Hi, our robotics course needs a six-legged walking robot that students can program, break and mend. We'll build ten a year ourselves. It walks forward and turns on the spot on lab floors and mats, indoors at 15 to 30 °C, without dragging its feet, and lifts each foot at least 20 mm in a step. The only thing it carries is our lidar, an RPLIDAR A1 (170 g, turret 70 mm across, four legs in pairs 70 mm apart, 56 and 40 mm wide). I'd like that to see all round, while walking too. The computer is a Raspberry Pi 4.

Keep it under 2.6 kg. It has to stand inside the 700 x 550 mm squares on our practice floor and walk under bars 220 mm up. It should run 0.4 h on a charge at 45 W average, on the packs we already own: 11.1 V, 2.2 Ah, 105 x 34 x 22 mm, with XT60 and balance plugs. Pack and memory card get swapped between classes, without tools. I want a switch on the outside that cuts all the drives, a jammed leg mustn't cook its wiring, and the robot mustn't land on anything fragile when the power goes. One set of spares should fit every leg.

Aim for 1,500 euros of parts per robot, with no money for tooling. Our technician runs a small filament-printing room with a 250 x 210 mm bed and solders by hand. There are no machine tools.

**Design reasoning**

## What one foot has to carry

I plan on 2.3 kg, or 22.6 N. Three feet stay down while three swing, so on one side a middle leg stands alone. Its foot is 219 mm from the centreline and the two opposite feet are 171 mm, so it carries 171/390 of the weight: 9.9 N.

The lever decides whether a small servo will do. With the feet wide, 136 mm outside the lift axis, a 2.6 kg robot would ask 11.4 N x 136 mm = 1.55 N·m of that leg. With the feet drawn in by 85 mm the lever is 51 to 54 mm. So the robot walks with its feet drawn in, and moves between the two stances on four feet.

## Main choices

| Question | Chosen | Rejected, and why |
|---|---|---|
| Joints per leg | Three: hip, lift, knee | Two: over a ±30 mm stride at 119 mm reach the foot scrubs 4 mm sideways, and it can't be drawn in |
| Drive | 18 equal bus servos, 1.5 N·m stall | Larger lift servos: dearer, and a second spare. Plain hobby servos: 18 separate leads into the body and no angle to read back |
| Hip mounting | Servo held between chassis and deck | Chassis only: 9.9 N x 148 mm from foot to screws = 1.47 N·m, which on screw rows 13.5 mm apart is 109 N; over the servo's 32 mm height it is 46 N |
| Femur | Two halves, each printed on its cheek | One piece: the second cheek prints on supports 41 mm above the first |
| Battery access | From below | From above: computer and lid are in the way |
| Lidar | On posts from the chassis, placed as its legs are (pairs 70 mm apart, 56 and 40 mm wide), with 30 mm spacers | On the lid: it would have to come off with it |

## Torque at the three axes

| Axis | Range | Needed in the walk | Available |
|---|---|---|---|
| Hip | ±45° | 0.59 N·m if a loaded foot drags (9.9 N x 0.5 x 119 mm); 1.18 N·m on rubber caps, at a friction of 1 | 1.5 N·m stall at 12 V, about 1.3 at 10.5 V |
| Lift | ±90° | 0.47 N·m (9.9 N x 54 mm, less 0.07 for the leg's own weight) | the same |
| Knee | 140° | 0.49 N·m (8.3 N x 59 mm, corner leg at the end of its stride) | the same |

The servo, an AX-12A, has a 254:1 spur train and should bear about 0.3 N·m for long. The middle lift servo works half the time, so its rms is 0.45/√2 = 0.32 N·m, slightly more. Drawing the feet in further would only shift the load to the knees. So the robot must still be programmed to stand still on six drawn-in feet, at under 0.2 N·m, for a third of the time, which brings the rms down to 0.29 N·m.

Each fork holds the horn on one side and a plastic idler bush on the other, so the output bearing doesn't carry the leg alone. At stall each of the four horn screws passes 1.5 N·m / (4 x 8 mm) = 47 N. The femur's chords are 3 x 3 mm and 22 mm apart: 68 N on 9 mm² is 7.6 MPa, low for PETG, which yields near 45 MPa.

## Six equal legs, a body that fits the bed

Hip axes stand at ±111, ±70 mm and 0, ±100 mm. Chassis and deck are each one piece, 227 x 162 mm. Six separate walls, 36.5 mm high, close the sides after most of the wiring is laid. One side wall serves four places because it works either way up.

All legs have the same hand and the same pieces. The femur is 100 mm between axes. The toe lies 156 mm below the knee axis when the shin's head is upright.

| Pieces | Material | Process and what it asks |
|---|---|---|
| Chassis, deck, battery cover, hatch | PETG | Filament printing, flat; bosses, pads or spigot point up |
| Walls | PETG | Printed on edge, so the curve comes out smooth; the rear wall's window and low bosses are supported |
| Lid | PETG | Printed with the roof of the lidar's hood down; ears, ramp and the lower roof behind the hood supported |
| Femur halves | PETG | On the cheek, so the chords run along the layers |
| Tibia | PETG | Head down on a brim; rungs supported |
| Two connector rails, fuse board, header board | FR4 | Etched, hand soldered |
| Servos, brackets, bushes, modules, spacers, screws | various | Bought |

At ten robots a year no mould pays. PLA begins to soften near 55 °C, too close to a hard-worked servo; ABS warps on plates this large.

## Cutting 28 A with a small switch

All servos at stall and the 5 V converter draw 18 x 1.5 + 1.5 = 28.5 A. That goes through a 30 A fuse, two MOSFETs and 2.5 mm² wire to a connector rail on each side. The rocker in the rear wall is a 6 A type, so it works only the MOSFETs' gates, at 1 mA.

A jammed leg can draw 4.5 A, but its plugs are rated 3 A. Each leg therefore has a resettable fuse that holds 1.5 A and is sure to trip at 3 A. The fuse board also cuts off at 9.6 V to protect the pack.

One chain of three-core leads joins each leg's hip, lift and knee, with slack loops at the axes. The knee's lead is woven through the femur's lattice. A header board gives the computer, a Raspberry Pi 4, keyed sockets for supply, fan and sensors. A 40 mm fan hangs under the lid.

## Swapping the pack, mending a leg

The pack lies on a hatch held by two thumb screws. Two foam pads press it down from above. The bay widens on one side for the plugs and on the other for a finger. The memory card slides out of the computer and drops through a window in the bay's cover.

Assembly runs upward: rails and floor boards, battery cover with converter and inertial sensor, then the legs, built aside and lowered in. Fuse board, computer, walls, deck, switch, lidar on its spacers and lid follow. Rubber feet, card, fuse, pack and hatch go in from below.

A femur or tibia changes without opening the body. A hip servo needs the lid and deck off, with 36 screws in the deck.

## Check against the brief

| Target | Verdict |
|---|---|
| Walk and turn without dragging | To be tested. In a turn all standing feet move by the same ±12° round the body's centre, so the distances between them stay; halfway between two set positions a foot lies about 1.5 mm off its arc, so the positions must be set closer. With equal hip strokes of ±24° the distance between two standing feet would change by 27 mm and they would slip |
| Foot lift 20 mm | To be measured. 25 mm is set in mid-step, in walking and turning and when the feet are drawn in or put out; if play and the standing legs' sag take over 5 mm, the step must be set higher, which takes from the scan's 4 mm above the knees |
| Lidar sees all round | To be tested while walking. The scan plane is 78 mm above the hips' mid-height (48 + 30), and a lifted knee's servo reaches 74 mm (60 + 14) |
| 2.6 kg | Met on the estimate, 2.3 kg; to be weighed |
| 700 x 550 mm standing | Met: 635 x 471 mm |
| 220 mm bar | Met on bare toes: 198 mm at a lifted knee, 207 mm at the lidar; the caps' soles must fit in the 13 mm left |
| 0.4 h at 45 W | To be tested; it needs 18 of the pack's 24.4 Wh |
| Pack and card without tools | Pack: met. Card: to be tested; a fingertip must draw it out by the 2.5 mm that stands clear of the computer |
| Outside switch cuts the drives | Met; it cuts the computer too, which must be halted first |
| Jammed leg | To be tested; its fuse should open when all three servos stall |
| Power lost | To be tested. The body drops up to 91 mm onto six rubber feet |
| One set of leg spares | Met |
| 250 x 210 mm bed | Met: 227 x 162 mm |
| 15 to 30 °C | To be tested on a long walk, for servo heat |
| 1,500 euros | Not costed; one servo type, printed pieces and no tooling serve it, but all parts must be priced before release |

Straight on its posts the lidar would scan at 48 mm, behind every lifted knee. The spacers between its legs and the posts put the scan plane 4 mm above the knee servos' tops; a scan taken while walking must show that this is enough. Belt and motor stand above the lid's flat roof, so the lid has a hood over the lidar's whole base. The hood's top is at 68 mm, 10 mm below the scan plane.

Other weak spots:
- Standing wide on six feet takes about 0.43 N·m at each lift servo, above its lasting torque. For long waits the robot must still be programmed to draw its feet in, which leaves under 0.2 N·m (3.8 N x 51 mm), or to sit.
- The shins' layers lie across their length, so a hard knock may split one. Their 3.5 mm rails must still be worked out for a sideways blow, and thickened if too weak.
- The toes are bare PETG and may slip on smooth floors. Each still lacks a rubber cap. The cap's sole has to be worked out, as the toe stands on its inner edge with the feet wide and rolls onto its outer edge in the walk; then it must be tried on the lab's floors and mats. A foot that drags will then load its hip servo more.
- With the body down on its 9 mm rubber feet, the horn screws clear the floor by 7.9 mm and the hatch's thumb screws by 4.5 mm; 6 mm feet would leave the thumb screws only 1.5 mm. A hard landing may still touch them, and drop tests with a dummy pack must show whether 4.5 mm is enough.
- Joint limits exist only in the servos' settings. They are estimates, to be checked for clashes of legs and leads, and must be set in every spare servo too.

## Floors, a scan and a fall

The rubber toe caps aren't in the model that follows. They hold up the robot's release, and so do the parts' prices, the sums for the shins' rails, the check of the joint limits and six trials: walking and turning on the lab's floors and mats with the capped toes, a lidar scan taken while walking, drops with a dummy pack, a jammed leg, drawing the memory card out by fingertip, and a 0.4 h walk for charge and servo heat. The scan comes first, as a higher lidar would need a higher hood.

design.py (build123d, millimetres) builds the pieces and their assembly, and ends with product, the parts list, where each made piece names the folder of its shop programs. Its other words: bodies: what moves as one, the first standing still; joins: how the copies of a body hold; joints: a tree, each at 0 in the pose drawn; flexible: thin and springy; cables: drawn only; order: each copy with the way it comes from, and how far; show: about six seconds of the product at work; yearly: how many are made in a year; spec: the ratings, loads, sizes and flows of such a product; drives: what moves each axis; balances: it walks, flies, swims or balances. Part 1 of 3:

FILE: design.py
"""A printed six-legged walking robot with 18 bus servos and a lidar. The lidar's end (-x) is the front."""
import math

from build123d import *


# Skeleton. In a leg's frame x points outward, y to the horns' side and z up; the body's z = 0 is the hip servos' middle.
HIP_X, HIP_Y, HIP_ANGLE, HIP_MID = 111, 70, 50, 100
COXA, FEMUR, TIBIA = 68, 100, 156
LEGS = ["left rear", "right rear", "right middle", "right front", "left front", "left middle"]
HIPS = [(HIP_X, -HIP_Y, -HIP_ANGLE), (HIP_X, HIP_Y, HIP_ANGLE), (0, HIP_MID, 90), (-HIP_X, HIP_Y, 180 - HIP_ANGLE), (-HIP_X, -HIP_Y, HIP_ANGLE - 180), (0, -HIP_MID, -90)]
SWINGS, LIFT, SPLAY = [-8, 10, -1, -11, 8, -1], 18, 28  # the stance: each hip off its arm, femurs above level, tibia heads off upright
HIP_TRAVEL, LIFT_TRAVEL, KNEE_RANGE = 45, 90, [-50, 90]  # limits set in the servos, which turn 300 degrees and have no stop; estimates

# Screws and their holes in prints
M2_CLEAR, M2_CLOSE, M2_PILOT, M2_SINK = 2.4, 2.2, 1.7, 4.4  # the horn screws drive the femur through close holes
M25_CLEAR, M25_PILOT, M25_SINK, M3_CLEAR = 2.9, 2.1, 5.6, 3.5
HATCH_INSERT, LID_INSERT = (3, 4, 5), (2.5, 3.5, 4)  # heat-set inserts for the screws that come out in service: thread, outside, length
THUMB_HEAD, THUMB_HIGH, THUMB_LENGTH, THUMB_GROOVES = 12, 2.5, 6, 34  # DIN 653 M3
NUT_AF, NUT_T = 4, 1.6
GRIP, PLASTIC_GRIP = 3, 2  # what lies under the head of an M2 x 6 in a nut or horn, and in plastic
CHASSIS_GRIP, DECK_GRIP = 2.8, 7  # the same for the hip servos' M2 x 6 from below and M2 x 10 from above
PILOT_DEPTH = 6
FIT, LEAD_IN = 0.3, 0.5  # room between a print and what it passes; the chamfer at a pocket's mouth
NIP = 0.04  # a socket is this much narrower than its plug

# Servo, Dynamixel AX-12A: shaft along z, horn up, foot toward -x
SERVO_HEAD, SERVO_FOOT, SERVO_HALF, SERVO_FLANGE = 11.5, -38.5, 16, 16
SERVO_SHOULDER, SERVO_CROWN, SERVO_CORNER = -3, 10.5, 3.5
RIDGE_HALF, RIDGE_END, RIDGE_FRONT, RIDGE_BACK = 9.5, -31.5, 19, 19.5
SIDE_HOLES, SIDE_ROW, FOOT_HOLE, FOOT_ROW = [-6.5, -14.5, -22.5, -30.5], 13.5, -36, 8
FLANGE_T, SERVO_SEAM, SERVO_BLEND = 1.2, 7, 0.8
RIDGE_NOTCH, CASE_SCREW = (1.2, 8), (-28.5, 6.8)  # in the foot of the back ridge
CASE_WINDOW_X, CASE_WINDOW, NUT_MOUTH, RIDGE_BLEND = -27, (4, 7, 0.3), (1, 6.4), 0.5  # a sunk field between the case's screws; the nut pockets' wide mouths
HORN_D, HORN_T, HORN_PCD, HORN_SHAFT, HORN_SHAFT_FOOT = 22, 4.2, 16, 8, 11
FORK = 20.5  # half the room between a fork's cheeks
CHEEK = 3
IDLER_THREAD = 9
SOCKET_X, SOCKET_Y = -15.5, 4.6
PLUG_W, PLUG_T, PLUG_H, PLUG_TOP, PIN_PITCH = 8.4, 3.9, 8, 20.3, 2.5  # Molex SPOX 5264, three poles
BUSH_D, BUSH_FLANGE, BUSH_FLANGE_T, BUSH_FLOOR, WASHER_D, WASHER_T = 8, 10, 0.8, 2.4, 12, 0.8

# Brackets, Robotis FP04-F2 and F3
U_BACK, U_WEB, U_NOSE, BRACKET_W, BRACKET_PCD = 26.5, 3.5, 11, 25, 16
U_WINDOW, U_WINDOW_W, U_SLOT = (13.5, 19.5), 9, 6
SHORT_T, EAR_R, NUT_SEAT, BRACKET_BLEND = 2.8, 4.5, 0.8, 0.5

# Femur
FEMUR_H, CHORD, STRUT, LATTICE_PITCH, HORN_HOLE, CHEEK_EDGE = 25, 3, 3, 19, 6, 0.4
WEB_HALF, WEB_BAR, WEB_DEEP, WEB_SCREW, BRACE_ROOT, LAP = 11.5, 3, 7, 8, 3, 3

# Tibia: knee axis along y, foot toward -z
HEAD_HALF, HEAD_TOP, HEAD_BOTTOM, HEAD_ROOM = 18.5, -3.5, -41, 16.2
TIP_INNER, TIP_OUTER, TIP_HALF, TIP_R, EDGE_R = -39, -29.5, 5, 2, 1.2
WAIST = (13.5, -84)  # where the flanks turn from bulging to hollow
RAIL, SIDE_RUNG, FACE_RUNG, DIAGONAL, WINDOW_R = 3.5, 3.5, 7, 3.2, 0.6
RUNGS, TOE = [-74, -104, -125, -140], -148
TIBIA_WINDOW_W, TIBIA_WINDOW = 25, (-30, -10)

# Body
ARM_TIP, ARM_HALF, SIDE_R, END_R = -19, 19, 50, 117
DECK_TOP, DECK_UNDER, CHASSIS_UNDER, FLOOR_TOP, RIM = 26.5, 20.5, -24, -21.6, 5.5
PAD_END, TUNNEL_W, TUNNEL_TOP = -40, 9, 23.5
WALL_T, WALL_INSET, POST_U, POST_V, POST_D = 2.4, 0.5, -32.5, 20, 6.4
PEG_D, PEG_H, PEG_INSET, SIDE_PEGS, END_PEG = 3, 2.4, 3.5, (10, 44), 13  # two pegs locate each wall, at these angles round its scallop
BUMPER_U, BUMPER_D, BUMPER_H = -27, 12, 9  # the body sits and lands on a rubber foot under each hip servo, clear of the horn screws and the hatch's
LID_TOP, LID_T, LID_RAMP, LID_TAIL = 38, 2, 56, 92
HOOD_TOP, HOOD_TAIL = 68, (3, 9)  # the lid's front is a hood over the lidar's base, below its scan plane; where the hood's back stands at its top and at its foot
LID_BASE = [(-103, 0), (-88, 23), (-50, 40), (0, 46), (50, 40), (LID_TAIL, 28)]
LID_ROOF = [(-102, 0), (-87.3, 22.3), (-49.7, 39), (0, 45), (50, 39), (LID_TAIL, 27)]  # at the hood's top
LID_SCREWS = [(-89, 28, 127), (-89, -28, -127), (96, 20, 0), (96, -20, 0)]  # x, y, and the way that the ear points
EAR_W, EAR_T, EAR_ROOT, EAR_HOLE = 5.8, 2, 6, 3.1  # the lid's ears lie flush in the deck, under the screws' heads, with holes to ISO 273 coarse
IRIS_R, IRIS_BLADE, IRIS_SPOKE, IRIS_HOLES = 19, 10.5, 2.6, 8
FAN_X, LIDAR_X, TURRET_D, TURRET_TOP, TURRET_PLAY = 31, -38, 70, 53, 1
TURRET_DISH = (29, 0.4)  # the shallow dish in its top: radius, depth
BALANCE_X, BALANCE_GROOVE, BALANCE_CORE, BALANCE_PITCH = -62.5, (7, 2), 1.2, 1.3
SLEEVE_Y, SLEEVE_LENGTH, SLEEVE_WALL = 59.5, 6, 0.6  # on the balance lead, where the deck squeezes it on the wall by a sixth

# Inside the body
BATTERY, BAY_PLAY, BAY_WALL, BAY_FLOOR, BAY_TOP = (105, 34, 22), 0.8, 2.4, -22.4, 1.6
FOAM, FOAM_X = (20, 20, 3), 39  # two pads on the cover press the pack on the hatch; they are squeezed by a third
WELL_X, WELL_Y, FINGER_Y, WELL_R = (-71, -31), (2, 52), -31, 6  # the bay widens to a well for the pack's leads and plugs, and to a finger's room opposite
COVER_X, COVER_Y, CARD_WINDOW = 20, 22, (-27, -4, 9)  # the memory card comes out through a window in the cover
HATCH_X, HATCH_Y, HATCH_POST_D, HATCH_T, HATCH_LAP = 59, -5, 9, 2, 2
CHASSIS_LAYER, DECK_LAYER = 0.4, 0.25
BOARD_T, BOARD_CORNER, BOARD_Z, BOSS_D = 1.6, 2, -17.2, 4.8
PI_X, PI_Z, PI_SIZE, PI_LUG, PI_LUG_LENGTH = 36.5, 8.2, (85, 56), 3.2, 9  # Raspberry Pi 4
PI_HOLES = [(x, s * 49 / 2) for x in (-39, -39 + 58) for s in (1, -1)]
PI_PORTS, PI_PORT_X, PI_PORT_Z, USB_MICRO = (-19, -1), 45, 5.6, (6.9, 1.9, 5)
USB_A, USB_A_IN, USB_GRIP = (12, 4.5, 12), 9, (10, 16, 8)  # USB series A: the shell, how far it goes in, and the moulded grip
CARD, CARD_OUT, CARD_UNDER = (15, 11, 0.8), 2.5, 0.2  # microSD: it stands out of the computer's edge, under the board
GPIO_X, GPIO_Y, GPIO_PITCH, GPIO_COLUMNS, GPIO_BASE = -10, 24.5, 2.54, 20, 2.5
HAT_SIZE, HAT_HOLE, HAT_PINS, HAT_COLUMNS, HAT_SOCKET_H = (42, 19), (5, 1.6), (-4, -5.5), 8, 8.5  # the header board, on pins 1 to 16
HAT_SUPPLY, HAT_FAN, HAT_SENSOR = (-6, 5.5), (15, 2), (-17.9, -4.5)
# JST sockets: poles, pitch, length beyond the poles, depth, height, and height with the plug in
SUPPLY_PH, SWITCH_PH, FAN_GH, SENSOR_SH = (4, 2, 3.9, 4.5, 6, 8), (2, 2, 3.9, 4.5, 6, 8), (3, 1.25, 4.5, 4.25, 4.2, 7.3), (4, 1, 3, 2.9, 4.25, 6.3)
BALANCE_XH, ADAPTER_EH, JST_WALL, JST_FLOOR = (4, 2.5, 4.9, 5.75, 7, 9.8), (3, 2.5, 5, 3.8, 6, 8.1), 0.5, 1
RAIL_AT, RAIL_SIZE, RAIL_HOLES = [(21, 43.5), (21, -43.5)], (70, 22), [(-31.5, 0), (18, 0)]  # right, left
RAIL_HEADERS, RAIL_ROW, RAIL_CAP, RAIL_TERMINAL = [-25 + 6.5 * k for k in range(5)], 4.5, 9.5, 28.5
FRONT_LEG, RAIL_SPARE, MIDDLE_LEG, RAIL_BUS, REAR_LEG = range(5)  # the headers: the bus comes in at RAIL_BUS; RAIL_SPARE passes it on (left) or feeds the converter (right)
HEADER_W, HEADER_T, HEADER_H, HEADER_FLOOR = 9.9, 4.9, 6, 1  # Molex SPOX 5267
RAIL_POLES, FUSE_POLES = (5.08, 5.3, 5.5), (6.35, 8, 7)  # pitch, reach and height of the mouths: Phoenix MKDS 3, 24 A; Metz Type 701, 32 A
FUSE_AT, FUSE_Z, FUSE_SIZE = (-43, 38.5), 15.2, (58, 32)
FUSE_HOLES = [(x, s * 12.5) for x in (-26, 13) for s in (1, -1)]
FUSE_INLET, FUSE_HOLDER, FUSE_TERMINAL, FUSE_SWITCH = -9, -0.5, (20.5, -1), (22, 12.2)
FUSE_BALANCE, LEAD_X, LEAD_Y, LEAD_PITCH = (-20.5, 5.8), BALANCE_X - FUSE_AT[0], -4.1, 2  # the pack's balance socket, and the holes that the outside lead is soldered in
LEAD_TIE_Y, LEAD_TIE_HOLE, LEAD_W = -9.5, 3, 3 * BALANCE_PITCH + BALANCE_CORE  # that lead is tied down through two holes
DRIVER_SLOT = 5.5  # in the floor, under the terminal's three screws
XT60, XT60_PITCH, XT60_NOSE, XT60_GRIP, XT60_HOLE = (8.2, 15.7, 16), 7.2, 7.5, 8, 4.5
HOLDER, HOLDER_PINS, HOLDER_HOLE, BLADE, BLADE_PITCH = (6.7, 16, 7.4), (3.4, 9.92), 1.8, (0.8, 2.8, 6.5), 8.1  # Keystone 3568
MONITOR_AT, MONITOR_SIZE, MONITOR_HOLES = (77, -14), (23, 23), [(8.9, -8.9), (-8.9, 8.9)]  # beside and below the switch's receptacles
MONITOR_LUGS, MONITOR_LUG, MONITOR_WIRE, MONITOR_SOCKET = (-6.5, 1), (6, 7, 9), 5.5, (-6, -8)
CONVERTER_AT, CONVERTER_Z, CONVERTER_SIZE, CONVERTER_HOLES = (-45.5, 0), 7, (20, 25), [(7, -9.5), (-7, 9.5)]
CONVERTER_IN, CONVERTER_OUT, CONVERTER_BLOCK, CONVERTER_WIRE = (2, 9.5), (-2, -9.5), (7.5, 4.5, 7), 3
IMU_AT, IMU_Z, IMU_SIZE, IMU_HOLES, IMU_SOCKET = (-25, 0), 11, (16, 21), [(-5, 7.5), (-5, -7.5)], 4  # above the memory card's way out
LINK_AT, LINK_SIZE, LINK_HOLES, LINK_SOCKET = (-90, 2), (18, 26), [(6, -3), (-6, 3)], -10.5  # the lidar's USB board
ADAPTER_AT, ADAPTER_SIZE, ADAPTER_Z, ADAPTER_SOCKET, ADAPTER_USB_Z = (-46, -44.5), (18, 48, 14.6), -12, -12, 7  # Robotis U2D2
SADDLE_SEAT, SADDLE_WALL, SADDLE_HIGH, TIE, TIE_HEAD, TIE_BRIDGE = 4, 1.6, 2.8, (2.5, 1), (5, 4.7, 3.6), 3.2  # its cradle and cable tie
POWER_WIRE, TIE_EAR, TIE_SLOT = 3, (20, 8), (2, 3.5)  # 2.5 mm2 silicone wire, tied to ears of the battery cover
TRUNK_TIES, RETURN_TIE = [(4, 38), (48, 33.2)], (65.5, -14)  # three wires lie on two of the ears; the left rail's return hangs under the third
LIDAR_POSTS = [(28, 28), (28, -28), (-42, 20), (-42, -20)]  # RPLIDAR A1: 56 and 40 across, 70 apart
LIDAR_FOOT, LIDAR_PLATE, LIDAR_MOTOR, TURRET_UNDER, LIDAR_POST_D, SCAN_Z = 0, (20, 24), -49, 31, 8.5, 48
LIDAR_LEG_D, LIDAR_SOCKET, LIDAR_PLAY = 5.5, 2, 0.2  # each leg's spacer stands in a socket of its post
LIDAR_RISE, SPACER_AF, SPACER_STUD = 30, 5, 5  # the spacers lift the scan plane above the knees
FAN_S, FAN_T, FAN_P, FAN_HOLE, FAN_BORE, FAN_HUB, FAN_ARM, FAN_BLADES = 40, 10, 32, 3.5, 37.4, 21, 2, 7
SWITCH_X, SWITCH_Z, SWITCH_PLAY = 105.5, 1, 0.2
TAB_T = 0.8  # its push-on tabs are 4.8 x 0.8, IEC 61210
RECEPTACLE, RECEPTACLE_LENGTH, RECEPTACLE_GAP = (4.2, 7.5, 11), 19.5, 0.5  # its nylon shroud, its length with the barrel, and the room to the switch

# Main switch, as sold
ROCKER_SWITCH_L = 21  # rim length, in front of the panel
ROCKER_SWITCH_W = 15  # rim width
ROCKER_SWITCH_RIM = 2  # rim thickness
ROCKER_SWITCH_CUT_L = 19.2  # cut-out length
ROCKER_SWITCH_CUT_W = 13  # cut-out width
ROCKER_SWITCH_PANEL_MIN = 0.8  # thinnest panel
ROCKER_SWITCH_PANEL_MAX = 2.5  # thickest panel
ROCKER_SWITCH_DEPTH = 12.5  # body depth behind the panel's front, without the tabs
ROCKER_SWITCH_TILT = 10  # tilt of the rocker to either side
ROCKER_SWITCH_TAB_W = 4.8  # width of the push-on tabs
ROCKER_SWITCH_TAB_L = 7.5  # length of the tabs
ROCKER_SWITCH_TABS = [[0, 0], [7, 0]]  # tabs' places, x and y


BASE = (Align.CENTER, Align.CENTER, Align.MIN)
CAP = (Align.CENTER, Align.CENTER, Align.MAX)
SIDES = (1, -1)
FLIP = Rot(180, 0, 0)
FOOT_HOLES = [(FOOT_HOLE, s * FOOT_ROW) for s in SIDES]
HIP_HOLES = FOOT_HOLES + [(SIDE_HOLES[2], s * SIDE_ROW) for s in SIDES]
KNEE_HOLES = FOOT_HOLES + [(SIDE_HOLES[0], s * SIDE_ROW) for s in SIDES]
HORN_HOLES = [(HORN_PCD / 2, 0), (0, HORN_PCD / 2), (-HORN_PCD / 2, 0), (0, -HORN_PCD / 2)]
BRACKET_HOLES = [(BRACKET_PCD / 2, 0), (0, BRACKET_PCD / 2), (-BRACKET_PCD / 2, 0), (0, -BRACKET_PCD / 2)]
NUT_TOP = SERVO_FLANGE - FLANGE_T
ARMS = [Pos(x, y) * Rot(0, 0, angle) for x, y, angle in HIPS]


def block(x0, x1, y0, y1, z0, z1):
    """A box between two corners."""
    return Solid.make_box(x1 - x0, y1 - y0, z1 - z0, Plane((x0, y0, z0)))


def bar(a, b, width):
    """The outline of a strut from a to b."""
    a, b = Vector(a), Vector(b)
    side = (b - a).normalized().rotate(Axis.Z, 90) * width / 2
    return Face(Wire.make_polygon([a - side, b - side, b + side, a + side]))


# ---------------------------------------------------------------- standard parts
def pan_screw(d, length, tapping=False):
    head, high = {2: (3.8, 1.66), 2.5: (4.8, 2.07)}[d] if tapping else {2: (4, 1.6), 2.5: (5, 2.1), 3: (5.6, 2.4)}[d]
    point, lead = (0.1 * d, 0.8 * d) if tapping else (0.38 * d, 0.12 * d)
    with BuildPart() as screw:
        with BuildSketch(Plane.XZ):
            Polygon((0, -length), (point, -length), (d / 2, lead - length), (d / 2, 0), (head / 2, 0), (head / 2, 0.45 * high), (0.3 * head, high), (0, high), align=None)
        revolve(axis=Axis.Z)
        with BuildSketch(Plane.XY.offset(high)):
            Rectangle(0.5 * head, 0.12 * head)
            Rectangle(0.12 * head, 0.5 * head)
        extrude(amount=-0.55 * high, mode=Mode.SUBTRACT)
    return screw.part


def hex_nut(d, across, high):
    with BuildPart() as nut:
        with BuildSketch():
            RegularPolygon(across / 2, 6, major_radius=False)
            Circle(d / 2, mode=Mode.SUBTRACT)
        extrude(amount=high)
    return nut.part


def lock_nut(d, across, hexagon, high):
    with BuildPart() as nut:
        add(hex_nut(d, across, hexagon))
        Cylinder(0.47 * across, high, align=BASE)
        Hole(d / 2)
    return nut.part


def threaded_insert(d, outside, length):
    with BuildPart() as insert:
        Cylinder(outside / 2, length, align=CAP)
        Hole(d / 2)
    return insert.part


def make_thumb_screw():
    with BuildPart() as screw:
        Cylinder(THUMB_HEAD / 2, THUMB_HIGH, align=BASE)
        chamfer(screw.edges(), 0.3)
        with PolarLocations(THUMB_HEAD / 2, THUMB_GROOVES):
            Box(0.6, 0.6, THUMB_HIGH, rotation=(0, 0, 45), align=BASE, mode=Mode.SUBTRACT)  # straight knurl
        Cylinder(HATCH_INSERT[0] / 2, THUMB_LENGTH, align=CAP)
        chamfer(screw.faces().sort_by(Axis.Z)[0].edges(), 0.3)
    return screw.part


def make_rubber_foot():
    with BuildPart() as bumper:
        Cone(0.42 * BUMPER_D, BUMPER_D / 2, BUMPER_H, align=CAP)
    return bumper.part


# ---------------------------------------------------------------- legs
def servo_outline():
    with BuildSketch() as outline:
        half = [(SERVO_FOOT, SERVO_HALF - SERVO_CORNER), (SERVO_FOOT + SERVO_CORNER, SERVO_HALF), (SERVO_SHOULDER, SERVO_HALF), (SERVO_HEAD, SERVO_CROWN)]
        Polygon(*[(x, -y) for x, y in half], *half[::-1], align=None)
        fillet(outline.vertices().group_by(Axis.X)[-1], 3)
        fillet(outline.vertices().filter_by(lambda v: abs(v.X - SERVO_SHOULDER) < 0.01), 10)
    return outline.sketch


def make_servo_case():
    """Holds the motor, the 254:1 spur train, the potentiometer and the controller; drawn solid"""
    with BuildPart() as case:
        extrude(servo_outline(), amount=SERVO_FLANGE, both=True)
        fillet(case.edges().filter_by(Axis.Z, reverse=True), SERVO_BLEND)
        for top in (RIDGE_FRONT, -RIDGE_BACK):
            with BuildSketch():
                with Locations((RIDGE_END / 2, 0)):
                    Rectangle(-RIDGE_END, 2 * RIDGE_HALF)
                Circle(RIDGE_HALF)
            extrude(amount=top)
        levels = case.edges().group_by(Axis.Z)
        fillet(levels[0] + levels[-1], RIDGE_BLEND)
        with Locations((CASE_WINDOW_X, 0, -RIDGE_BACK)):
            Box(*CASE_WINDOW, align=BASE, mode=Mode.SUBTRACT)
        with Locations((RIDGE_END, 0, -SERVO_FLANGE)):
            Box(2 * RIDGE_NOTCH[0], RIDGE_NOTCH[1], SERVO_FLANGE, align=CAP, mode=Mode.SUBTRACT)
        with Locations(*[(CASE_SCREW[0], s * CASE_SCREW[1], -RIDGE_BACK) for s in SIDES]):  # the case's screws, sunk in the back
            Cylinder(2.1, 2.4, align=BASE, mode=Mode.SUBTRACT)
            with Locations(Pos(0, 0, 2.4) * FLIP):
                add(pan_screw(2, 2, tapping=True))
        with Locations((0, 0, SERVO_FLANGE)):
            Cylinder(HORN_D / 2 + 0.4, HORN_T, align=BASE, mode=Mode.SUBTRACT)
        with Locations((0, 0, HORN_SHAFT_FOOT)):
            Cylinder(HORN_SHAFT / 2 + 0.03, FORK, align=BASE, mode=Mode.SUBTRACT)
        with Locations((0, 0, -RIDGE_BACK)):
            Cylinder(3 / 2, IDLER_THREAD, align=BASE, mode=Mode.SUBTRACT)
        with Locations(*[(SOCKET_X, s * SOCKET_Y, PLUG_H - PLUG_TOP) for s in SIDES]):
            Box(PLUG_T - NIP, PLUG_W, PLUG_H, align=CAP, mode=Mode.SUBTRACT)
        pockets = [Pos(x, y) * Rot(0, 0, 180) for x, y in FOOT_HOLES] + [Pos(x, s * SIDE_ROW) * Rot(0, 0, s * 90) for x in SIDE_HOLES for s in SIDES]
        pockets = [face * pocket * Pos(0, 0, NUT_TOP) for face in (Pos(), FLIP) for pocket in pockets]
        with BuildSketch(*[Plane(pocket) for pocket in pockets]):  # each nut slides in from the edge
            RegularPolygon(NUT_AF / 2 + 0.05, 6, major_radius=False)
            Rectangle(NUT_AF + 0.4, NUT_AF + 0.1, align=(Align.MIN, Align.CENTER))
            with Locations((SERVO_HALF - SIDE_ROW, 0)):
                Rectangle(2 * NUT_MOUTH[0], NUT_MOUTH[1])
        extrude(amount=-NUT_T - 1.2, mode=Mode.SUBTRACT)
        with Locations(*pockets):
            Cylinder(1.1, FLANGE_T, align=BASE, mode=Mode.SUBTRACT)
        with BuildSketch(*[Plane.XY.offset(s * SERVO_SEAM) for s in SIDES]):  # seams of the three case parts
            Rectangle(100, 50)
            offset(servo_outline(), -0.2, mode=Mode.SUBTRACT)
        extrude(amount=0.15, both=True, mode=Mode.SUBTRACT)
    return case.part


def make_servo_horn():
    with BuildPart() as horn:
        with Locations((0, 0, FORK)):
            Cylinder(HORN_D / 2, HORN_T, align=CAP)
            Cylinder(HORN_SHAFT / 2, FORK - HORN_SHAFT_FOOT, align=CAP)
            Cylinder(HORN_HOLE / 2, 2.4, align=CAP, mode=Mode.SUBTRACT)
            with Locations((0, 0, -2.4)):
                add(pan_screw(2.5, 2, tapping=True))  # the screw that holds it on the shaft
            with Locations(*HORN_HOLES):
                Cylinder(2 / 2, HORN_T, align=CAP, mode=Mode.SUBTRACT)
    return horn.part


def make_bus_plug():
    with BuildPart() as plug:
        Box(PLUG_T, PLUG_W, PLUG_H, align=CAP)
        with Locations(*[(PLUG_T / 2, s * PLUG_W / 2, 0) for s in SIDES]):
            Box(2, 1.2, PLUG_H, align=CAP, mode=Mode.SUBTRACT)  # keys
    return plug.part


def make_idler_bush():
    length = FORK + CHEEK + 0.2 - RIDGE_BACK
    with BuildPart() as bush:
        with BuildSketch(Plane.XZ):
            Polygon((1.6, 0), (BUSH_D / 2 - 0.3, 0), (BUSH_D / 2, 0.3), (BUSH_D / 2, length), (BUSH_FLANGE / 2, length), (BUSH_FLANGE / 2, length + BUSH_FLANGE_T),
                    (3, length + BUSH_FLANGE_T), (3, BUSH_FLOOR), (1.6, BUSH_FLOOR), align=None)
        revolve(axis=Axis.Z)
    return bush.part


def make_idler_washer():
    with BuildPart() as washer:
        Cylinder(WASHER_D / 2, WASHER_T, align=BASE)
        Cylinder(BUSH_D / 2 + 0.05, WASHER_T, align=BASE, mode=Mode.SUBTRACT)
    return washer.part


def make_u_bracket():
    outer = FORK + CHEEK
    with BuildPart() as bracket:
        with BuildSketch(Plane.XZ) as section:
            Polygon((-U_NOSE, -outer), (U_BACK, -outer), (U_BACK, outer), (-U_NOSE, outer), (-U_NOSE, FORK), (U_BACK - U_WEB, FORK), (U_BACK - U_WEB, -FORK),
                (-U_NOSE, -FORK), align=None)
            fillet(section.vertices().group_by(Axis.X)[1], 2)
            fillet(section.vertices().group_by(Axis.X)[-1], 4)
        extrude(amount=BRACKET_W / 2, both=True)
        with BuildSketch():
            Circle(U_NOSE)
            half = [(0, U_NOSE), (U_WINDOW[0], BRACKET_W / 2), (U_BACK, BRACKET_W / 2)]
            Polygon(*[(x, -y) for x, y in half], *half[::-1], align=None)
        extrude(amount=outer, both=True, mode=Mode.INTERSECT)
        fillet(bracket.edges().filter_by(lambda e: abs(e.center().Z) > outer - 0.01 and e.center().X < U_WINDOW[1]), BRACKET_BLEND)
        with BuildSketch():
            Circle(BUSH_D / 2 + 0.1)
            with Locations(*HORN_HOLES, *[(HORN_PCD, s * HORN_PCD / 2) for s in SIDES]):
                Circle(1.1)
            with Locations((sum(U_WINDOW) / 2, 0)):
                Rectangle(U_WINDOW[1] - U_WINDOW[0], U_WINDOW_W)
        extrude(amount=outer, both=True, mode=Mode.SUBTRACT)
        with BuildSketch(Plane.YZ.offset(U_WINDOW[1])):
            Circle(BUSH_D / 2)
            with Locations(*BRACKET_HOLES):
                Circle(1.1)
            with Locations(*[(0, s * (FORK - U_SLOT / 2)) for s in SIDES]):
                Rectangle(U_WINDOW_W, U_SLOT)  # the lead passes under the corner
        extrude(amount=U_BACK, mode=Mode.SUBTRACT)
    return bracket.part


def make_short_bracket():
    """Its back lies on x = 0."""
    hole = COXA + FOOT_HOLE - U_BACK
    with BuildPart() as bracket:
        with BuildSketch(Plane.YZ):
            Rectangle(2 * (SERVO_FLANGE + GRIP), BRACKET_W)
            Circle(BUSH_D / 2, mode=Mode.SUBTRACT)
            with Locations(*BRACKET_HOLES):
                Circle(1.1, mode=Mode.SUBTRACT)
        extrude(amount=SHORT_T)
        with BuildSketch(Plane.XZ.offset(SERVO_FLANGE), Plane.XZ.offset(-SERVO_FLANGE - GRIP)):
            Rectangle(hole, 2 * FOOT_ROW, align=(Align.MIN, Align.CENTER))  # the web between two ears
            with Locations(*[(hole, s * FOOT_ROW) for s in SIDES]):
                Circle(EAR_R - 0.3)
                with Locations((-hole / 2, 0)):
                    Rectangle(hole, 2 * EAR_R)
                Circle(1.1, mode=Mode.SUBTRACT)
        extrude(amount=GRIP)
        fillet(bracket.edges().filter_by(Axis.Z).group_by(Axis.X)[0], 2)
        with BuildSketch(Plane.YZ.offset(NUT_SEAT)):
            with Locations(*BRACKET_HOLES):
                RegularPolygon(NUT_AF / 2 + 0.05, 6, major_radius=False)
        extrude(amount=SHORT_T - NUT_SEAT, mode=Mode.SUBTRACT)
    return bracket.part


def femur_cheek():
    """Two chords and round ends, with crossed struts between them."""
    reach = LATTICE_PITCH / 2 - STRUT / math.sqrt(2)
    with BuildSketch() as lattice:
        with Locations((FEMUR / 2, 0)):
            with GridLocations(LATTICE_PITCH, 0, 4, 1):
                RegularPolygon(reach, 4)
            with GridLocations(LATTICE_PITCH, LATTICE_PITCH, 5, 2):
                RegularPolygon(reach, 4)
            Rectangle(FEMUR, FEMUR_H - 2 * CHORD, mode=Mode.INTERSECT)
        with Locations((0, 0), (FEMUR, 0)):
            Circle(HORN_D / 2, mode=Mode.SUBTRACT)
    with BuildSketch() as cheek:
        with Locations((FEMUR / 2, 0)):
            SlotCenterToCenter(FEMUR, FEMUR_H)
        add(lattice.sketch, mode=Mode.SUBTRACT)
    return cheek.sketch


def femur_half(side):
    """A cheek with its half of the web, which laps the other half: on top the horn half lies outside, below the idler half."""
    outer, top = FORK + CHEEK, FEMUR_H / 2
    node = WEB_HALF - 2 * (WEB_HALF - WEB_SCREW)
    with BuildPart() as half:
        with BuildSketch(Plane.XZ.offset(-side * (FORK + CHEEK / 2))):
            add(femur_cheek())
            with Locations((0, 0), (FEMUR, 0)):
                Circle(HORN_HOLE / 2 if side > 0 else (BUSH_D + FIT) / 2, mode=Mode.SUBTRACT)
                with Locations(*HORN_HOLES):
                    Circle(M2_CLOSE / 2, mode=Mode.SUBTRACT)
        extrude(amount=CHEEK / 2, both=True)
        mouths = half.edges().filter_by(GeomType.CIRCLE).filter_by(lambda e: HORN_HOLE / 2 - 0.1 < e.radius < BUSH_D)
        chamfer(mouths.group_by(Axis.Y)[-1 if side > 0 else 0], 0.3)
        chamfer(half.faces().sort_by(Axis.Y)[-1 if side > 0 else 0].outer_wire().edges(), CHEEK_EDGE)
        with BuildSketch(Plane.XY.offset(top - WEB_DEEP), Plane.XY.offset(-top)):
            for s in SIDES:
                root = BRACE_ROOT - WEB_BAR / 2
                points = [(WEB_HALF, -LAP), (WEB_HALF, outer), (WEB_HALF - WEB_BAR, outer), (WEB_HALF - WEB_BAR, LAP + 2), (node + WEB_BAR, LAP + 2), (root + WEB_BAR, FORK),
                          (root + WEB_BAR, outer), (root, outer), (root, FORK), (node, LAP + 2), (node, -LAP)]
                Polygon(*[(FEMUR / 2 + s * x, side * y) for x, y in points[::s * side]], align=None)
        extrude(amount=WEB_DEEP)
        for level in SIDES:
            inner, lap, edge = level * (top - WEB_DEEP), level * (top - PLASTIC_GRIP), level * top
            outside = level == side
            add(block(0, FEMUR, -LAP, LAP, *sorted((inner, lap) if outside else (lap, edge))), mode=Mode.SUBTRACT)
            with Locations(*[(FEMUR / 2 + s * WEB_SCREW, 0, (inner + edge) / 2) for s in SIDES]):
                Cylinder((M2_CLEAR if outside else M2_PILOT) / 2, WEB_DEEP, mode=Mode.SUBTRACT)
    return half.part


def make_femur_horn_half():
    return femur_half(1)


def make_femur_idler_half():
    return femur_half(-1)


def tibia_rail(z, start, tip):
    """Where a rail lies at height z: an arc that leaves the head upright at x = start and ends at x = tip."""
    run, drop = start - tip, TIBIA + HEAD_BOTTOM
    radius = (run ** 2 + drop ** 2) / (2 * run)
    return start - radius + math.sqrt(radius ** 2 - (z - HEAD_BOTTOM) ** 2)


def tibia_side(inset=0.0, end=-TIBIA):
    """The tibia from the side: the box head and two arcs that sweep in to the tip."""
    with BuildSketch() as side:
        with BuildLine():
            ends = []
            for s, tip in ((-1, TIP_INNER), (1, TIP_OUTER)):
                x = s * (HEAD_HALF - inset)
                ends.append((tibia_rail(end, x, tip - s * inset * 1.2), end))
                Line((x, HEAD_TOP), (x, HEAD_BOTTOM))
                TangentArc((x, HEAD_BOTTOM), ends[-1], tangent=(0, -1))
            Line(*ends)
            Line((inset - HEAD_HALF, HEAD_TOP), (HEAD_HALF - inset, HEAD_TOP))
        make_face()
        if not inset:
            fillet(side.vertices().group_by(Axis.Y)[0], TIP_R)
    return side.sketch


def tibia_front(inset=0.0):
    """The tibia from outside: the head, then two flanks that close in to the tip."""
    half, tip = HEAD_HALF - inset, TIP_HALF - inset
    with BuildSketch() as front:
        with BuildLine():
            Line((half, HEAD_TOP), (half, HEAD_BOTTOM))
            flank = TangentArc((half, HEAD_BOTTOM), (WAIST[0] - inset, WAIST[1]), tangent=(0, -1))
            TangentArc(flank @ 1, (tip, -TIBIA - 1), tangent=flank % 1)
            mirror(about=Plane.YZ)
            Line((-tip, -TIBIA - 1), (tip, -TIBIA - 1))
            Line((-half, HEAD_TOP), (half, HEAD_TOP))
        make_face()
    return front.sketch


def make_tibia():
    wall, span = HEAD_HALF - HEAD_ROOM, 4 * HEAD_HALF
    levels = [HEAD_BOTTOM + SIDE_RUNG / 2, *RUNGS]
    with BuildSketch() as side_holes:
        add(tibia_side(RAIL, TOE))
        with Locations((0, HEAD_BOTTOM)):
            Rectangle(span, span, align=(Align.CENTER, Align.MIN), mode=Mode.SUBTRACT)
        with Locations(*[(0, z) for z in RUNGS]):
            Rectangle(2 * span, SIDE_RUNG, mode=Mode.SUBTRACT)
        for high, low in zip(levels, levels[1:]):
            high, low = high - SIDE_RUNG / 2, low + SIDE_RUNG / 2
            add(bar((tibia_rail(high, -HEAD_HALF, TIP_INNER) + RAIL - 1, high + 1), (tibia_rail(low, HEAD_HALF, TIP_OUTER) - RAIL + 1, low - 1), DIAGONAL), mode=Mode.SUBTRACT)
        fillet(side_holes.vertices(), WINDOW_R)
        with Locations((0, RIDGE_END - FIT)):  # the servo's ridges and horn stand in these notches
            Rectangle(2 * (RIDGE_HALF + FIT), -RIDGE_END, align=(Align.CENTER, Align.MIN))
        Circle(HORN_D / 2 + 2 * FIT)
        with Locations(*[(y, x) for x, y in FOOT_HOLES], *[(s * SIDE_ROW, x) for x in SIDE_HOLES for s in SIDES]):
            Circle(M2_CLEAR / 2)
    with BuildSketch() as face_holes:
        add(tibia_front(RAIL))
        with Locations((0, (HEAD_BOTTOM + RUNGS[2]) / 2)):
            Rectangle(span, HEAD_BOTTOM - RUNGS[2], mode=Mode.INTERSECT)
        with Locations(*[(0, z) for z in RUNGS]):
            Rectangle(span, FACE_RUNG, mode=Mode.SUBTRACT)
        with Locations((0, sum(TIBIA_WINDOW) / 2)):
            Rectangle(TIBIA_WINDOW_W, TIBIA_WINDOW[1] - TIBIA_WINDOW[0])
        fillet(face_holes.vertices().filter_by(lambda v: abs(v.Y - WAIST[1]) > 0.1), WINDOW_R)
    with BuildPart() as room:
        extrude(Plane.XZ * tibia_side(wall - 0.1, TOE - 1), amount=span, both=True)
        extrude(Plane.YZ * tibia_front(wall), amount=span, both=True, mode=Mode.INTERSECT)
    with BuildPart() as tibia:
        extrude(Plane.XZ * tibia_side(), amount=span, both=True)
        extrude(Plane.YZ * tibia_front(), amount=span, both=True, mode=Mode.INTERSECT)
        fillet(tibia.edges().filter_by(lambda e: e.center().Z < HEAD_TOP - 1 and abs(e.center().Y) > 1), EDGE_R)
        add(room.part, mode=Mode.SUBTRACT)
        chamfer(tibia.faces().sort_by(Axis.Z)[-1].inner_wires()[0].edges(), LEAD_IN)
        extrude(Plane.XZ * side_holes.sketch, amount=span, both=True, mode=Mode.SUBTRACT)
        extrude(Plane.YZ * face_holes.sketch, amount=span, both=True, mode=Mode.SUBTRACT)
        with Locations((0, -HEAD_HALF + wall / 2, RIDGE_END - FIT)):  # a tongue in the notch of the servo's back ridge
            Box(RIDGE_NOTCH[1] - 2 * FIT, wall, RIDGE_NOTCH[0], align=BASE)
    return tibia.part


# ---------------------------------------------------------------- body
def on_arms(points, arms=ARMS):
    """Points given from a hip's axis, in the body's plan."""
    return [tuple((arm * Pos(u, v)).position)[:2] for arm in arms for u, v in points]


POSTS = on_arms([(POST_U, -POST_V), (POST_U, POST_V)])
TIPS = on_arms([(ARM_TIP, -ARM_HALF), (ARM_TIP, ARM_HALF)])


def scallop(k):
    """Centre and radius of the hollow edge between arm k and the next."""
    a, b, radius = Vector(TIPS[2 * k + 1]), Vector(TIPS[(2 * k + 2) % 12]), SIDE_R if k % 3 else END_R
    return (a + b) / 2 + (b - a).normalized().rotate(Axis.Z, -90) * math.sqrt(radius ** 2 - (b - a).length ** 2 / 4), radius


def body_outline(inset=0.0):
    """Six arms with scallops between them."""
    with BuildSketch() as outline:
        Polygon(*TIPS, align=None)
        for k in range(len(ARMS)):
            centre, radius = scallop(k)
            with Locations(centre):
                Circle(radius + inset, mode=Mode.SUBTRACT)
    return outline.sketch


def on_each_arm(start, end, width):
    """A rectangle along each arm, from start to end as measured from the hip's axis."""
    with BuildSketch() as rectangles:
        with Locations(*[arm * Pos((start + end) / 2, 0) for arm in ARMS]):
            Rectangle(end - start, width)
    return rectangles.sketch


def ridge_pockets():
    """The raised middle of each hip servo's case lies in one of these, and is located by it."""
    return on_each_arm(RIDGE_END - FIT, 0, 2 * (RIDGE_HALF + FIT))


def lid_outline(points):
    """A boat's plan: round at the nose, cut square at the tail."""
    with BuildSketch() as outline:
        with BuildLine():
            flank = Spline(*[(x, -y) for x, y in points[:0:-1]], *points)
            Line(flank @ 1, flank @ 0)
        make_face()
    return outline.sketch


def shrunk(points, wall):
    """The points of a lid outline, moved in by a wall."""
    flank = Edge.make_spline([Vector(x, -y) for x, y in points[:0:-1]] + [Vector(p) for p in points])
    moved = [Vector(p) + flank.tangent_at(Vector(p)).rotate(Axis.Z, -90) * wall for p in points]
    return [(p.X, p.Y) for p in moved[:-1]] + [(points[-1][0] - wall, points[-1][1] - wall * 0.75)]


LID_EARS = [Pos(x, y) * Rot(0, 0, angle) for x, y, angle in LID_SCREWS]


def lid_ears(play=0.0):
    """Four round-ended tabs, each with a screw at its centre."""
    with BuildSketch() as ears:
        with Locations(*LID_EARS):
            Circle(EAR_W / 2 + play)
            Rectangle(EAR_ROOT, EAR_W + 2 * play, align=(Align.MAX, Align.CENTER))
    return Plane.XY.offset(DECK_TOP - EAR_T) * ears.sketch


def make_deck():
    with BuildPart() as deck:
        extrude(Plane.XY.offset(DECK_UNDER) * body_outline(), amount=DECK_TOP - DECK_UNDER)
        # Pads on the hip servos' flanges, between the walls' posts
        extrude(Plane.XY.offset(SERVO_FLANGE) * on_each_arm(PAD_END, ARM_TIP, 2 * POST_V - POST_D - FIT), amount=DECK_UNDER - SERVO_FLANGE)
        extrude(ridge_pockets(), amount=DECK_TOP, mode=Mode.SUBTRACT)
        with BuildSketch(*[Plane(arm * Plane.YZ.offset(RIDGE_END - FIT).location) for arm in ARMS]):  # the pockets' lead-in
            with Locations((0, SERVO_FLANGE)):
                Trapezoid(2 * (RIDGE_HALF + FIT + 3 * LEAD_IN), 4 * LEAD_IN, 45)
        extrude(amount=-RIDGE_END, mode=Mode.SUBTRACT)
        extrude(on_each_arm(PAD_END - 6, 0, TUNNEL_W), amount=TUNNEL_TOP, mode=Mode.SUBTRACT)  # each leg's lead runs in under the deck
        with Locations((BALANCE_X, HIP_Y, DECK_UNDER)):
            Box(BALANCE_GROOVE[0], HIP_Y * 0.8, BALANCE_GROOVE[1], align=BASE, mode=Mode.SUBTRACT)  # the balance lead comes out here
        extrude(lid_outline(shrunk(LID_BASE, -FIT)), amount=DECK_TOP, dir=(0, 0, 1), mode=Mode.SUBTRACT)
        extrude(lid_ears(FIT), amount=EAR_T, mode=Mode.SUBTRACT)
        with Locations(*[ear * Pos(0, 0, DECK_TOP - EAR_T) for ear in LID_EARS]):
            # A slot, then a square, so that the layers over each ear's recess bridge past the hole
            Box(LID_INSERT[1], EAR_W + 2 * FIT, DECK_LAYER, align=CAP, mode=Mode.SUBTRACT)
            Box(LID_INSERT[1], LID_INSERT[1], 2 * DECK_LAYER, align=CAP, mode=Mode.SUBTRACT)
            Hole(LID_INSERT[1] / 2)
        with Locations(*[(x, y, DECK_TOP) for x, y in on_arms(HIP_HOLES)]):
            CounterBoreHole(M2_CLEAR / 2, M2_SINK / 2, DECK_TOP - SERVO_FLANGE - DECK_GRIP)
        with Locations(*[(x, y, DECK_TOP) for x, y in POSTS]):
            CounterBoreHole(M2_CLEAR / 2, M2_SINK / 2, DECK_TOP - DECK_UNDER - PLASTIC_GRIP)
    return deck.part


def make_lid():
    """With its four screws out it lifts off over the lidar's turret, and the fan comes with it."""
    slope = (LID_TOP - DECK_TOP) / (LID_TAIL - LID_RAMP)
    with BuildPart() as room:
        with BuildSketch(Plane.XY.offset(DECK_TOP)):
            add(lid_outline(shrunk(LID_BASE, LID_T)))
        with BuildSketch(Plane.XY.offset(HOOD_TOP)):
            add(lid_outline(shrunk(LID_ROOF, LID_T)))
        loft()
        extrude(room.faces().sort_by(Axis.Z)[0], amount=DECK_TOP)
        with BuildSketch(Plane.XZ):
            Polygon((-HIP_X, 0), (HIP_X, 0), (HIP_X, LID_TOP - LID_T - slope * (HIP_X - LID_RAMP)), (LID_RAMP, LID_TOP - LID_T), (HOOD_TAIL[1] - LID_T, LID_TOP - LID_T),
                    (HOOD_TAIL[0] - LID_T, HOOD_TOP - LID_T), (-HIP_X, HOOD_TOP - LID_T), align=None)
        extrude(amount=HIP_Y, both=True, mode=Mode.INTERSECT)
    with BuildPart() as lid:
        with BuildSketch(Plane.XY.offset(DECK_TOP)):
            add(lid_outline(LID_BASE))
        with BuildSketch(Plane.XY.offset(HOOD_TOP)):
            add(lid_outline(LID_ROOF))
        loft()
        extrude(lid.faces().sort_by(Axis.Z)[0], amount=DECK_TOP - DECK_UNDER)  # skirt in the deck's opening
        with BuildSketch(Plane.XZ):
            Polygon((LID_RAMP - 3, LID_TOP + 3 * slope + 0.2), (LID_TAIL + 3, DECK_TOP - 3 * slope + 0.2), (LID_TAIL + 3, LID_TOP + 3), align=None)
            Polygon((HOOD_TAIL[1], LID_TOP), (HIP_X, LID_TOP), (HIP_X, HOOD_TOP + 1), (HOOD_TAIL[0], HOOD_TOP + 1), (HOOD_TAIL[0], HOOD_TOP), align=None)  # behind the hood
        extrude(amount=HIP_Y, both=True, mode=Mode.SUBTRACT)
        extrude(lid_ears(), amount=EAR_T)
        add(room.part, mode=Mode.SUBTRACT)
        with Locations(*LID_EARS):
            Cylinder(EAR_HOLE / 2, DECK_TOP, align=BASE, mode=Mode.SUBTRACT)
        with BuildSketch(Plane.XY.offset(LID_TOP)):
            with Locations((FAN_X, 0)):
                with PolarLocations(0, IRIS_HOLES):
                    apex = IRIS_BLADE - (IRIS_BLADE - IRIS_SPOKE) * math.sqrt(2)
                    Polygon((apex, -IRIS_BLADE), (apex + IRIS_R / 2, -IRIS_BLADE - IRIS_R / 2), (apex + IRIS_R, -IRIS_BLADE), align=None)
                Circle(IRIS_R, mode=Mode.INTERSECT)
                with GridLocations(FAN_P, FAN_P, 2, 2):
                    Circle(M25_CLEAR / 2)
        extrude(amount=-LID_T, mode=Mode.SUBTRACT)
        with BuildSketch(Plane.XY.offset(HOOD_TOP)):
            with Locations((LIDAR_X, 0)):
                Circle(TURRET_D / 2 + TURRET_PLAY)
        extrude(amount=-LID_T, mode=Mode.SUBTRACT)
    return lid.part


WALL_H = DECK_UNDER + SERVO_FLANGE


def wall_pegs(k):
    """Where the two pegs under wall k stand."""
    centre, radius = scallop(k)
    x, y = math.copysign(1, centre.X), math.copysign(1, centre.Y)
    ways = [Vector(0, y).rotate(Axis.Z, -x * y * angle) for angle in SIDE_PEGS] if k % 3 else [Vector(x, 0).rotate(Axis.Z, s * END_PEG) for s in SIDES]
    return [tuple(centre - way * (radius + PEG_INSET))[:2] for way in ways]


def wall_plan(k):
    """The wall between arm k and the next: a band along the scallop, thickened to a post beside each servo."""
    centre, radius = scallop(k)
    posts = [Vector(POSTS[2 * k + 1]), Vector(POSTS[(2 * k + 2) % 12])]
    with BuildSketch() as plan:
        with Locations(centre):
            Circle(radius + WALL_INSET + WALL_T)
        for arm, s in ((ARMS[k], 1), (ARMS[(k + 1) % 6], -1)):
            with Locations(arm * Pos(POST_U, s * POST_V)):
                Circle(POST_D / 2)
                Rectangle(ARM_TIP - POST_U, POST_D, align=(Align.MIN, Align.CENTER))
                Rectangle(POST_D, 3 * POST_D, align=(Align.CENTER, Align.MIN if s > 0 else Align.MAX))
        add(body_outline(WALL_INSET), mode=Mode.INTERSECT)
        add(on_each_arm(PAD_END, 0, 2 * POST_V - POST_D), mode=Mode.SUBTRACT)
    band = Face(plan.faces().sort_by(SortBy.AREA)[-1].outer_wire())
    return band.fillet_2d(0.6, band.vertices().filter_by(lambda v: min(math.dist((v.X, v.Y), tip) for tip in TIPS) < POST_D / 2)), posts


def wall(k):
    """A side wall stands either way up, so it has the pegs' sockets at both ends of two ribs"""
    plan, posts = wall_plan(k)
    top, bottom = Pos(0, 0, WALL_H / 2), FLIP * Pos(0, 0, WALL_H / 2)
    with BuildPart() as panel:
        extrude(plan, amount=WALL_H / 2, both=True)
        with BuildSketch(Plane.XY.offset(-WALL_H / 2)):
            with Locations(*wall_pegs(k)):
                Circle(POST_D / 2)
            add(body_outline(WALL_INSET), mode=Mode.INTERSECT)
        extrude(amount=WALL_H if k % 3 else 2 * PEG_H)
        with Locations(*[Pos(post) * end for post in posts for end in (top, bottom)]):
            CounterSinkHole(M2_PILOT / 2, M2_CLEAR / 2, PILOT_DEPTH, 90)
        with Locations(*[Pos(x, y) * end for x, y in wall_pegs(k) for end in ((top, bottom) if k % 3 else (bottom,))]):
            Cylinder(PEG_D / 2 + FIT, PEG_H + 2 * FIT, align=CAP, mode=Mode.SUBTRACT)
    return panel.part


def make_side_wall():
    return wall(1)


def make_front_wall():
    return wall(3)


def make_rear_wall():
    """A flat panel in its middle takes the main switch"""
    with BuildPart() as rear:
        add(wall(0))
        with Locations((SWITCH_X - WALL_T / 2, 0)):
            Box(4 * WALL_T, ROCKER_SWITCH_L + 1, WALL_H, mode=Mode.SUBTRACT)
            Box(WALL_T, ROCKER_SWITCH_L + 2 * WALL_T, WALL_H)
            with Locations((0, 0, SWITCH_Z + SERVO_FLANGE - WALL_H / 2)):
                Box(WALL_T, ROCKER_SWITCH_CUT_L + SWITCH_PLAY, ROCKER_SWITCH_CUT_W + SWITCH_PLAY, mode=Mode.SUBTRACT)
    return rear.part


def moved(points, *origins):
    return [(x + dx, y + dy) for dx, dy in origins for x, y in points]


BAY = (BATTERY[0] + 2 * BAY_PLAY, BATTERY[1] + 2 * BAY_PLAY)
COVER_TOP = BAY_TOP + PLASTIC_GRIP
SIDE_SCREWS = [(x * COVER_X, y * COVER_Y) for x in SIDES for y in SIDES]
HATCH_SCREWS = [(s * HATCH_X, HATCH_Y) for s in SIDES]
COVER_SCREWS = SIDE_SCREWS + HATCH_SCREWS  # the hatch's two posts take the cover's end screws from above
FLOOR_BOSSES = moved(RAIL_HOLES, *RAIL_AT) + moved(MONITOR_HOLES, MONITOR_AT) + moved(LINK_HOLES, LINK_AT)
FUSE_POSTS, CONVERTER_BOSSES, IMU_BOSSES = moved(FUSE_HOLES, FUSE_AT), moved(CONVERTER_HOLES, CONVERTER_AT), moved(IMU_HOLES, IMU_AT)
PI_POSTS = moved(PI_HOLES, (PI_X, 0))
HAT_AT = (PI_X + GPIO_X - (GPIO_COLUMNS - HAT_COLUMNS) * GPIO_PITCH / 2 - HAT_PINS[0], GPIO_Y - HAT_PINS[1])
HAT_Z, HAT_POST = PI_Z + BOARD_T + GPIO_BASE + HAT_SOCKET_H, moved([HAT_HOLE], HAT_AT)
LIDAR_SEATS = moved(LIDAR_POSTS, (LIDAR_X, 0))
CRADLE = Pos(*ADAPTER_AT, ADAPTER_Z) * Rot(0, 0, 90)
DRIVER_AT = (FUSE_AT[0] + FUSE_TERMINAL[0], FUSE_AT[1] - FUSE_TERMINAL[1])
TRUNK_EARS, RETURN_EAR = [Pos(x, y) * Rot(0, 0, 90) for x, y in TRUNK_TIES], Pos(*RETURN_TIE)


def bay_outline(grow=0.0):
    """The pack's bay, with the well on its right and the finger's room on its left."""
    with BuildSketch() as outline:
        RectangleRounded(BAY[0] + 2 * grow, BAY[1] + 2 * grow, BAY_PLAY + grow)
        for (x0, x1), (y0, y1) in ((WELL_X, WELL_Y), ((-BAY[0] / 2, WELL_X[1]), (FINGER_Y, 0))):
            with Locations(((x0 + x1) / 2, (y0 + y1) / 2)):
                RectangleRounded(x1 - x0 + 2 * grow, y1 - y0 + 2 * grow, WELL_R + grow)
    return outline.sketch

def cradle():
    """Two saddles for the bus adapter's ends, and between them a bridge for the cable tie."""
    (width, length, _), deep = ADAPTER_SIZE, ADAPTER_Z - FLOOR_TOP
    with BuildPart() as saddles:
        with BuildSketch(Plane.XY.offset(-deep)):
            RectangleRounded(width + 2 * (FIT + SADDLE_WALL), length + 2 * (FIT + SADDLE_WALL), 2 + SADDLE_WALL)
        extrude(amount=deep + SADDLE_HIGH)
        with BuildSketch():
            RectangleRounded(width + 2 * FIT, length + 2 * FIT, 2)
        extrude(amount=SADDLE_HIGH, mode=Mode.SUBTRACT)
        chamfer(saddles.faces().sort_by(Axis.Z)[-1].inner_wires()[0].edges(), LEAD_IN)
        Box(2 * width, length - 2 * SADDLE_SEAT, 2 * deep, mode=Mode.SUBTRACT)
        Box(width - 2, 2 * SADDLE_SEAT, deep, align=CAP)
        with Locations((0, 0, -TIE_BRIDGE)):
            Box(width, TIE[0] + 1, 2 * TIE[1], align=CAP, mode=Mode.SUBTRACT)
    return saddles.part


def make_chassis():
    """A tray with a rim under the walls, a pad under each hip servo, the battery bay, open below, and the boards' bosses."""
    floor, under = Plane.XY.offset(FLOOR_TOP), Plane.XY.offset(CHASSIS_UNDER)
    with BuildPart() as chassis:
        extrude(under * body_outline(), amount=-SERVO_FLANGE - CHASSIS_UNDER)
        with BuildSketch(floor):
            add(body_outline(RIM))
            add(on_each_arm(PAD_END, 0, 2 * SERVO_HALF), mode=Mode.SUBTRACT)
            add(on_each_arm(POST_U - M2_SINK, 0, 2 * POST_V + 3 * POST_D), mode=Mode.SUBTRACT)
        extrude(amount=-FLOOR_TOP, mode=Mode.SUBTRACT)
        extrude(Plane.XY.offset(-RIDGE_FRONT - 2 * FIT) * ridge_pockets(), amount=RIDGE_FRONT, mode=Mode.SUBTRACT)
        extrude(Plane.XY.offset(-SERVO_FLANGE - LEAD_IN) * ridge_pockets(), amount=LEAD_IN, taper=-45, mode=Mode.SUBTRACT)
        with BuildSketch(Plane.XY.offset(-SERVO_FLANGE)):
            with Locations(*[peg for k in range(len(ARMS)) for peg in wall_pegs(k)]):
                Circle(PEG_D / 2)
        extrude(amount=PEG_H)
        chamfer(chassis.edges().group_by(Axis.Z)[-1], LEAD_IN)
        extrude(floor * bay_outline(BAY_WALL), amount=BAY_TOP - FLOOR_TOP)
        extrude(under * bay_outline(), amount=BAY_TOP - CHASSIS_UNDER, mode=Mode.SUBTRACT)
        chamfer(chassis.faces().sort_by(Axis.Z)[0].inner_wires()[0].edges(), LEAD_IN)
        with BuildSketch(under):  # a straight driver reaches the fuse board's terminal through this slot, which the hatch covers
            with Locations(DRIVER_AT):
                SlotCenterToCenter(2 * FUSE_POLES[0], DRIVER_SLOT, rotation=90)
        extrude(amount=FLOOR_TOP - CHASSIS_UNDER, mode=Mode.SUBTRACT)
        for points, d, top in ((SIDE_SCREWS, POST_D, BAY_TOP), (HATCH_SCREWS, HATCH_POST_D, BAY_TOP), (FUSE_POSTS, POST_D, FUSE_Z), (FLOOR_BOSSES, BOSS_D, BOARD_Z),
                               (LIDAR_SEATS, LIDAR_POST_D, LIDAR_FOOT + LIDAR_SOCKET)):
            with BuildSketch(under):
                with Locations(*points):
                    Circle(d / 2)
            extrude(amount=top - CHASSIS_UNDER)
        add(CRADLE * cradle())
        with Locations(*[(x, y, z) for points, z in ((FLOOR_BOSSES, BOARD_Z), (COVER_SCREWS, BAY_TOP), (FUSE_POSTS, FUSE_Z)) for x, y in points]):
            Cylinder(M2_PILOT / 2, PILOT_DEPTH, align=CAP, mode=Mode.SUBTRACT)
        with Locations(*[(x, y, LIDAR_FOOT + LIDAR_SOCKET) for x, y in LIDAR_SEATS]):
            CounterSinkHole(LIDAR_LEG_D / 2 + LIDAR_PLAY, LIDAR_LEG_D / 2 + LIDAR_PLAY + FIT, LIDAR_SOCKET, 90)
        with Locations(*[(x, y, CHASSIS_UNDER) for x, y in HATCH_SCREWS]):
            Cylinder(HATCH_INSERT[1] / 2, HATCH_INSERT[2] + 1, align=BASE, mode=Mode.SUBTRACT)
        for points, clear, sink, seat in ((on_arms(HIP_HOLES), M2_CLEAR, M2_SINK, -SERVO_FLANGE - CHASSIS_GRIP), (POSTS, M2_CLEAR, M2_SINK, -SERVO_FLANGE - PLASTIC_GRIP),
                                          (LIDAR_SEATS, M25_CLEAR, M25_SINK, LIDAR_FOOT - PLASTIC_GRIP)):
            with Locations(*[Pos(x, y, CHASSIS_UNDER) * FLIP for x, y in points]):
                CounterBoreHole(clear / 2, sink / 2, seat - CHASSIS_UNDER)
    return chassis.part


def make_battery_hatch():
    """Two thumb screws hold it. Behind it are the terminal's screws, and the pack, its two plugs, the fuse and the memory card, which all come out downward"""
    under, flap = Plane.XY.offset(CHASSIS_UNDER), DRIVER_SLOT / 2 + HATCH_LAP
    with BuildPart() as hatch:
        with BuildSketch(under):
            add(bay_outline(HATCH_LAP))
            with Locations((WELL_X[1], DRIVER_AT[1])):
                RectangleRounded(2 * (DRIVER_AT[0] + flap - WELL_X[1]), 2 * (FUSE_POLES[0] + flap), flap)
            with Locations(*HATCH_SCREWS):
                Circle(THUMB_HEAD / 2 + 1.5)
                Circle(M3_CLEAR / 2, mode=Mode.SUBTRACT)
        extrude(amount=-HATCH_T)
        with BuildSketch(under):  # a spigot in the opening, on which the pack lies
            add(bay_outline(-FIT))
            with Locations(*FUSE_POSTS):
                Circle(POST_D / 2 + FIT, mode=Mode.SUBTRACT)
        extrude(amount=BAY_FLOOR - CHASSIS_UNDER)
    return hatch.part


def make_battery_cover():
    """Roofs the battery bay, and carries the computer with its header board, the inertial sensor, the converter and the supply wires"""
    x0, x1, half = CARD_WINDOW
    with BuildPart() as cover:
        with BuildSketch(Plane.XY.offset(BAY_TOP)):
            RectangleRounded(BAY[0] + 2 * BAY_WALL, BAY[1] + 2 * BAY_WALL, BAY_WALL)
            for x, y in SIDE_SCREWS:
                with Locations((x, y * 0.85)):
                    SlotCenterToCenter(abs(y) * 0.3, POST_D, rotation=90)
            with Locations(*HATCH_SCREWS):
                Circle(HATCH_POST_D / 2)
            add(bar((COVER_X, COVER_Y), HAT_POST[0], POST_D - 1))
            for ears, half_bundle in ((TRUNK_EARS, 3 * POWER_WIRE / 2), ([RETURN_EAR], POWER_WIRE / 2)):  # each tie runs through a slot and round its ear's end
                with Locations(*[ear * Pos(half_bundle, 0) for ear in ears]):
                    RectangleRounded(TIE_EAR[0] + 2 * half_bundle, TIE_EAR[1], 1, align=(Align.MAX, Align.CENTER))
                    with Locations((-2 * half_bundle, 0)):
                        Rectangle(*TIE_SLOT, align=(Align.MAX, Align.CENTER), mode=Mode.SUBTRACT)
            with Locations(*COVER_SCREWS):
                Circle(M2_CLEAR / 2, mode=Mode.SUBTRACT)
            with Locations(((x0 + x1) / 2, 0)):
                RectangleRounded(x1 - x0, 2 * half, 2, mode=Mode.SUBTRACT)
        extrude(amount=PLASTIC_GRIP)
        with BuildSketch(Plane.XY.offset(BAY_TOP)):  # the computer's lugs are thicker, for the push on its plugs
            for x, y in PI_POSTS:
                with Locations((x, y - math.copysign(PI_LUG_LENGTH / 2, y))):
                    SlotCenterToCenter(PI_LUG_LENGTH, POST_D, rotation=90)
        extrude(amount=PI_LUG)
        for points, d, pilot, top in ((PI_POSTS, POST_D - 0.4, M25_PILOT, PI_Z), (HAT_POST, POST_D - 0.4, M2_PILOT, HAT_Z), (IMU_BOSSES, BOSS_D, M2_PILOT, IMU_Z),
                                      (CONVERTER_BOSSES, BOSS_D, M2_PILOT, CONVERTER_Z)):
            with Locations(*[(x, y, top) for x, y in points]):
                Cylinder(d / 2, top - BAY_TOP, align=CAP)
                Hole(pilot / 2)
    return cover.part


# ---------------------------------------------------------------- electrics
def bare_board(size, holes, hole=2.2):
    with BuildPart() as board:
        with BuildSketch():
            RectangleRounded(*size, BOARD_CORNER)
            with Locations(*holes):
                Circle(hole / 2, mode=Mode.SUBTRACT)
        extrude(amount=BOARD_T)
    return board.part


def module(size, holes, parts, hole=2.2):
    """A bought board with only its larger parts, each (x, y, length, width, height)"""
    with BuildPart() as board:
        add(bare_board(size, holes, hole))
        for x, y, *box in parts:
            with Locations((x, y, BOARD_T)):
                Box(*box, align=BASE)
    return board.part


def make_connector_rail():
    return bare_board(RAIL_SIZE, RAIL_HOLES)


LEAD_TIE_HOLES = [(LEAD_X + s * (LEAD_W + TIE[1]) / 2, LEAD_TIE_Y) for s in SIDES]
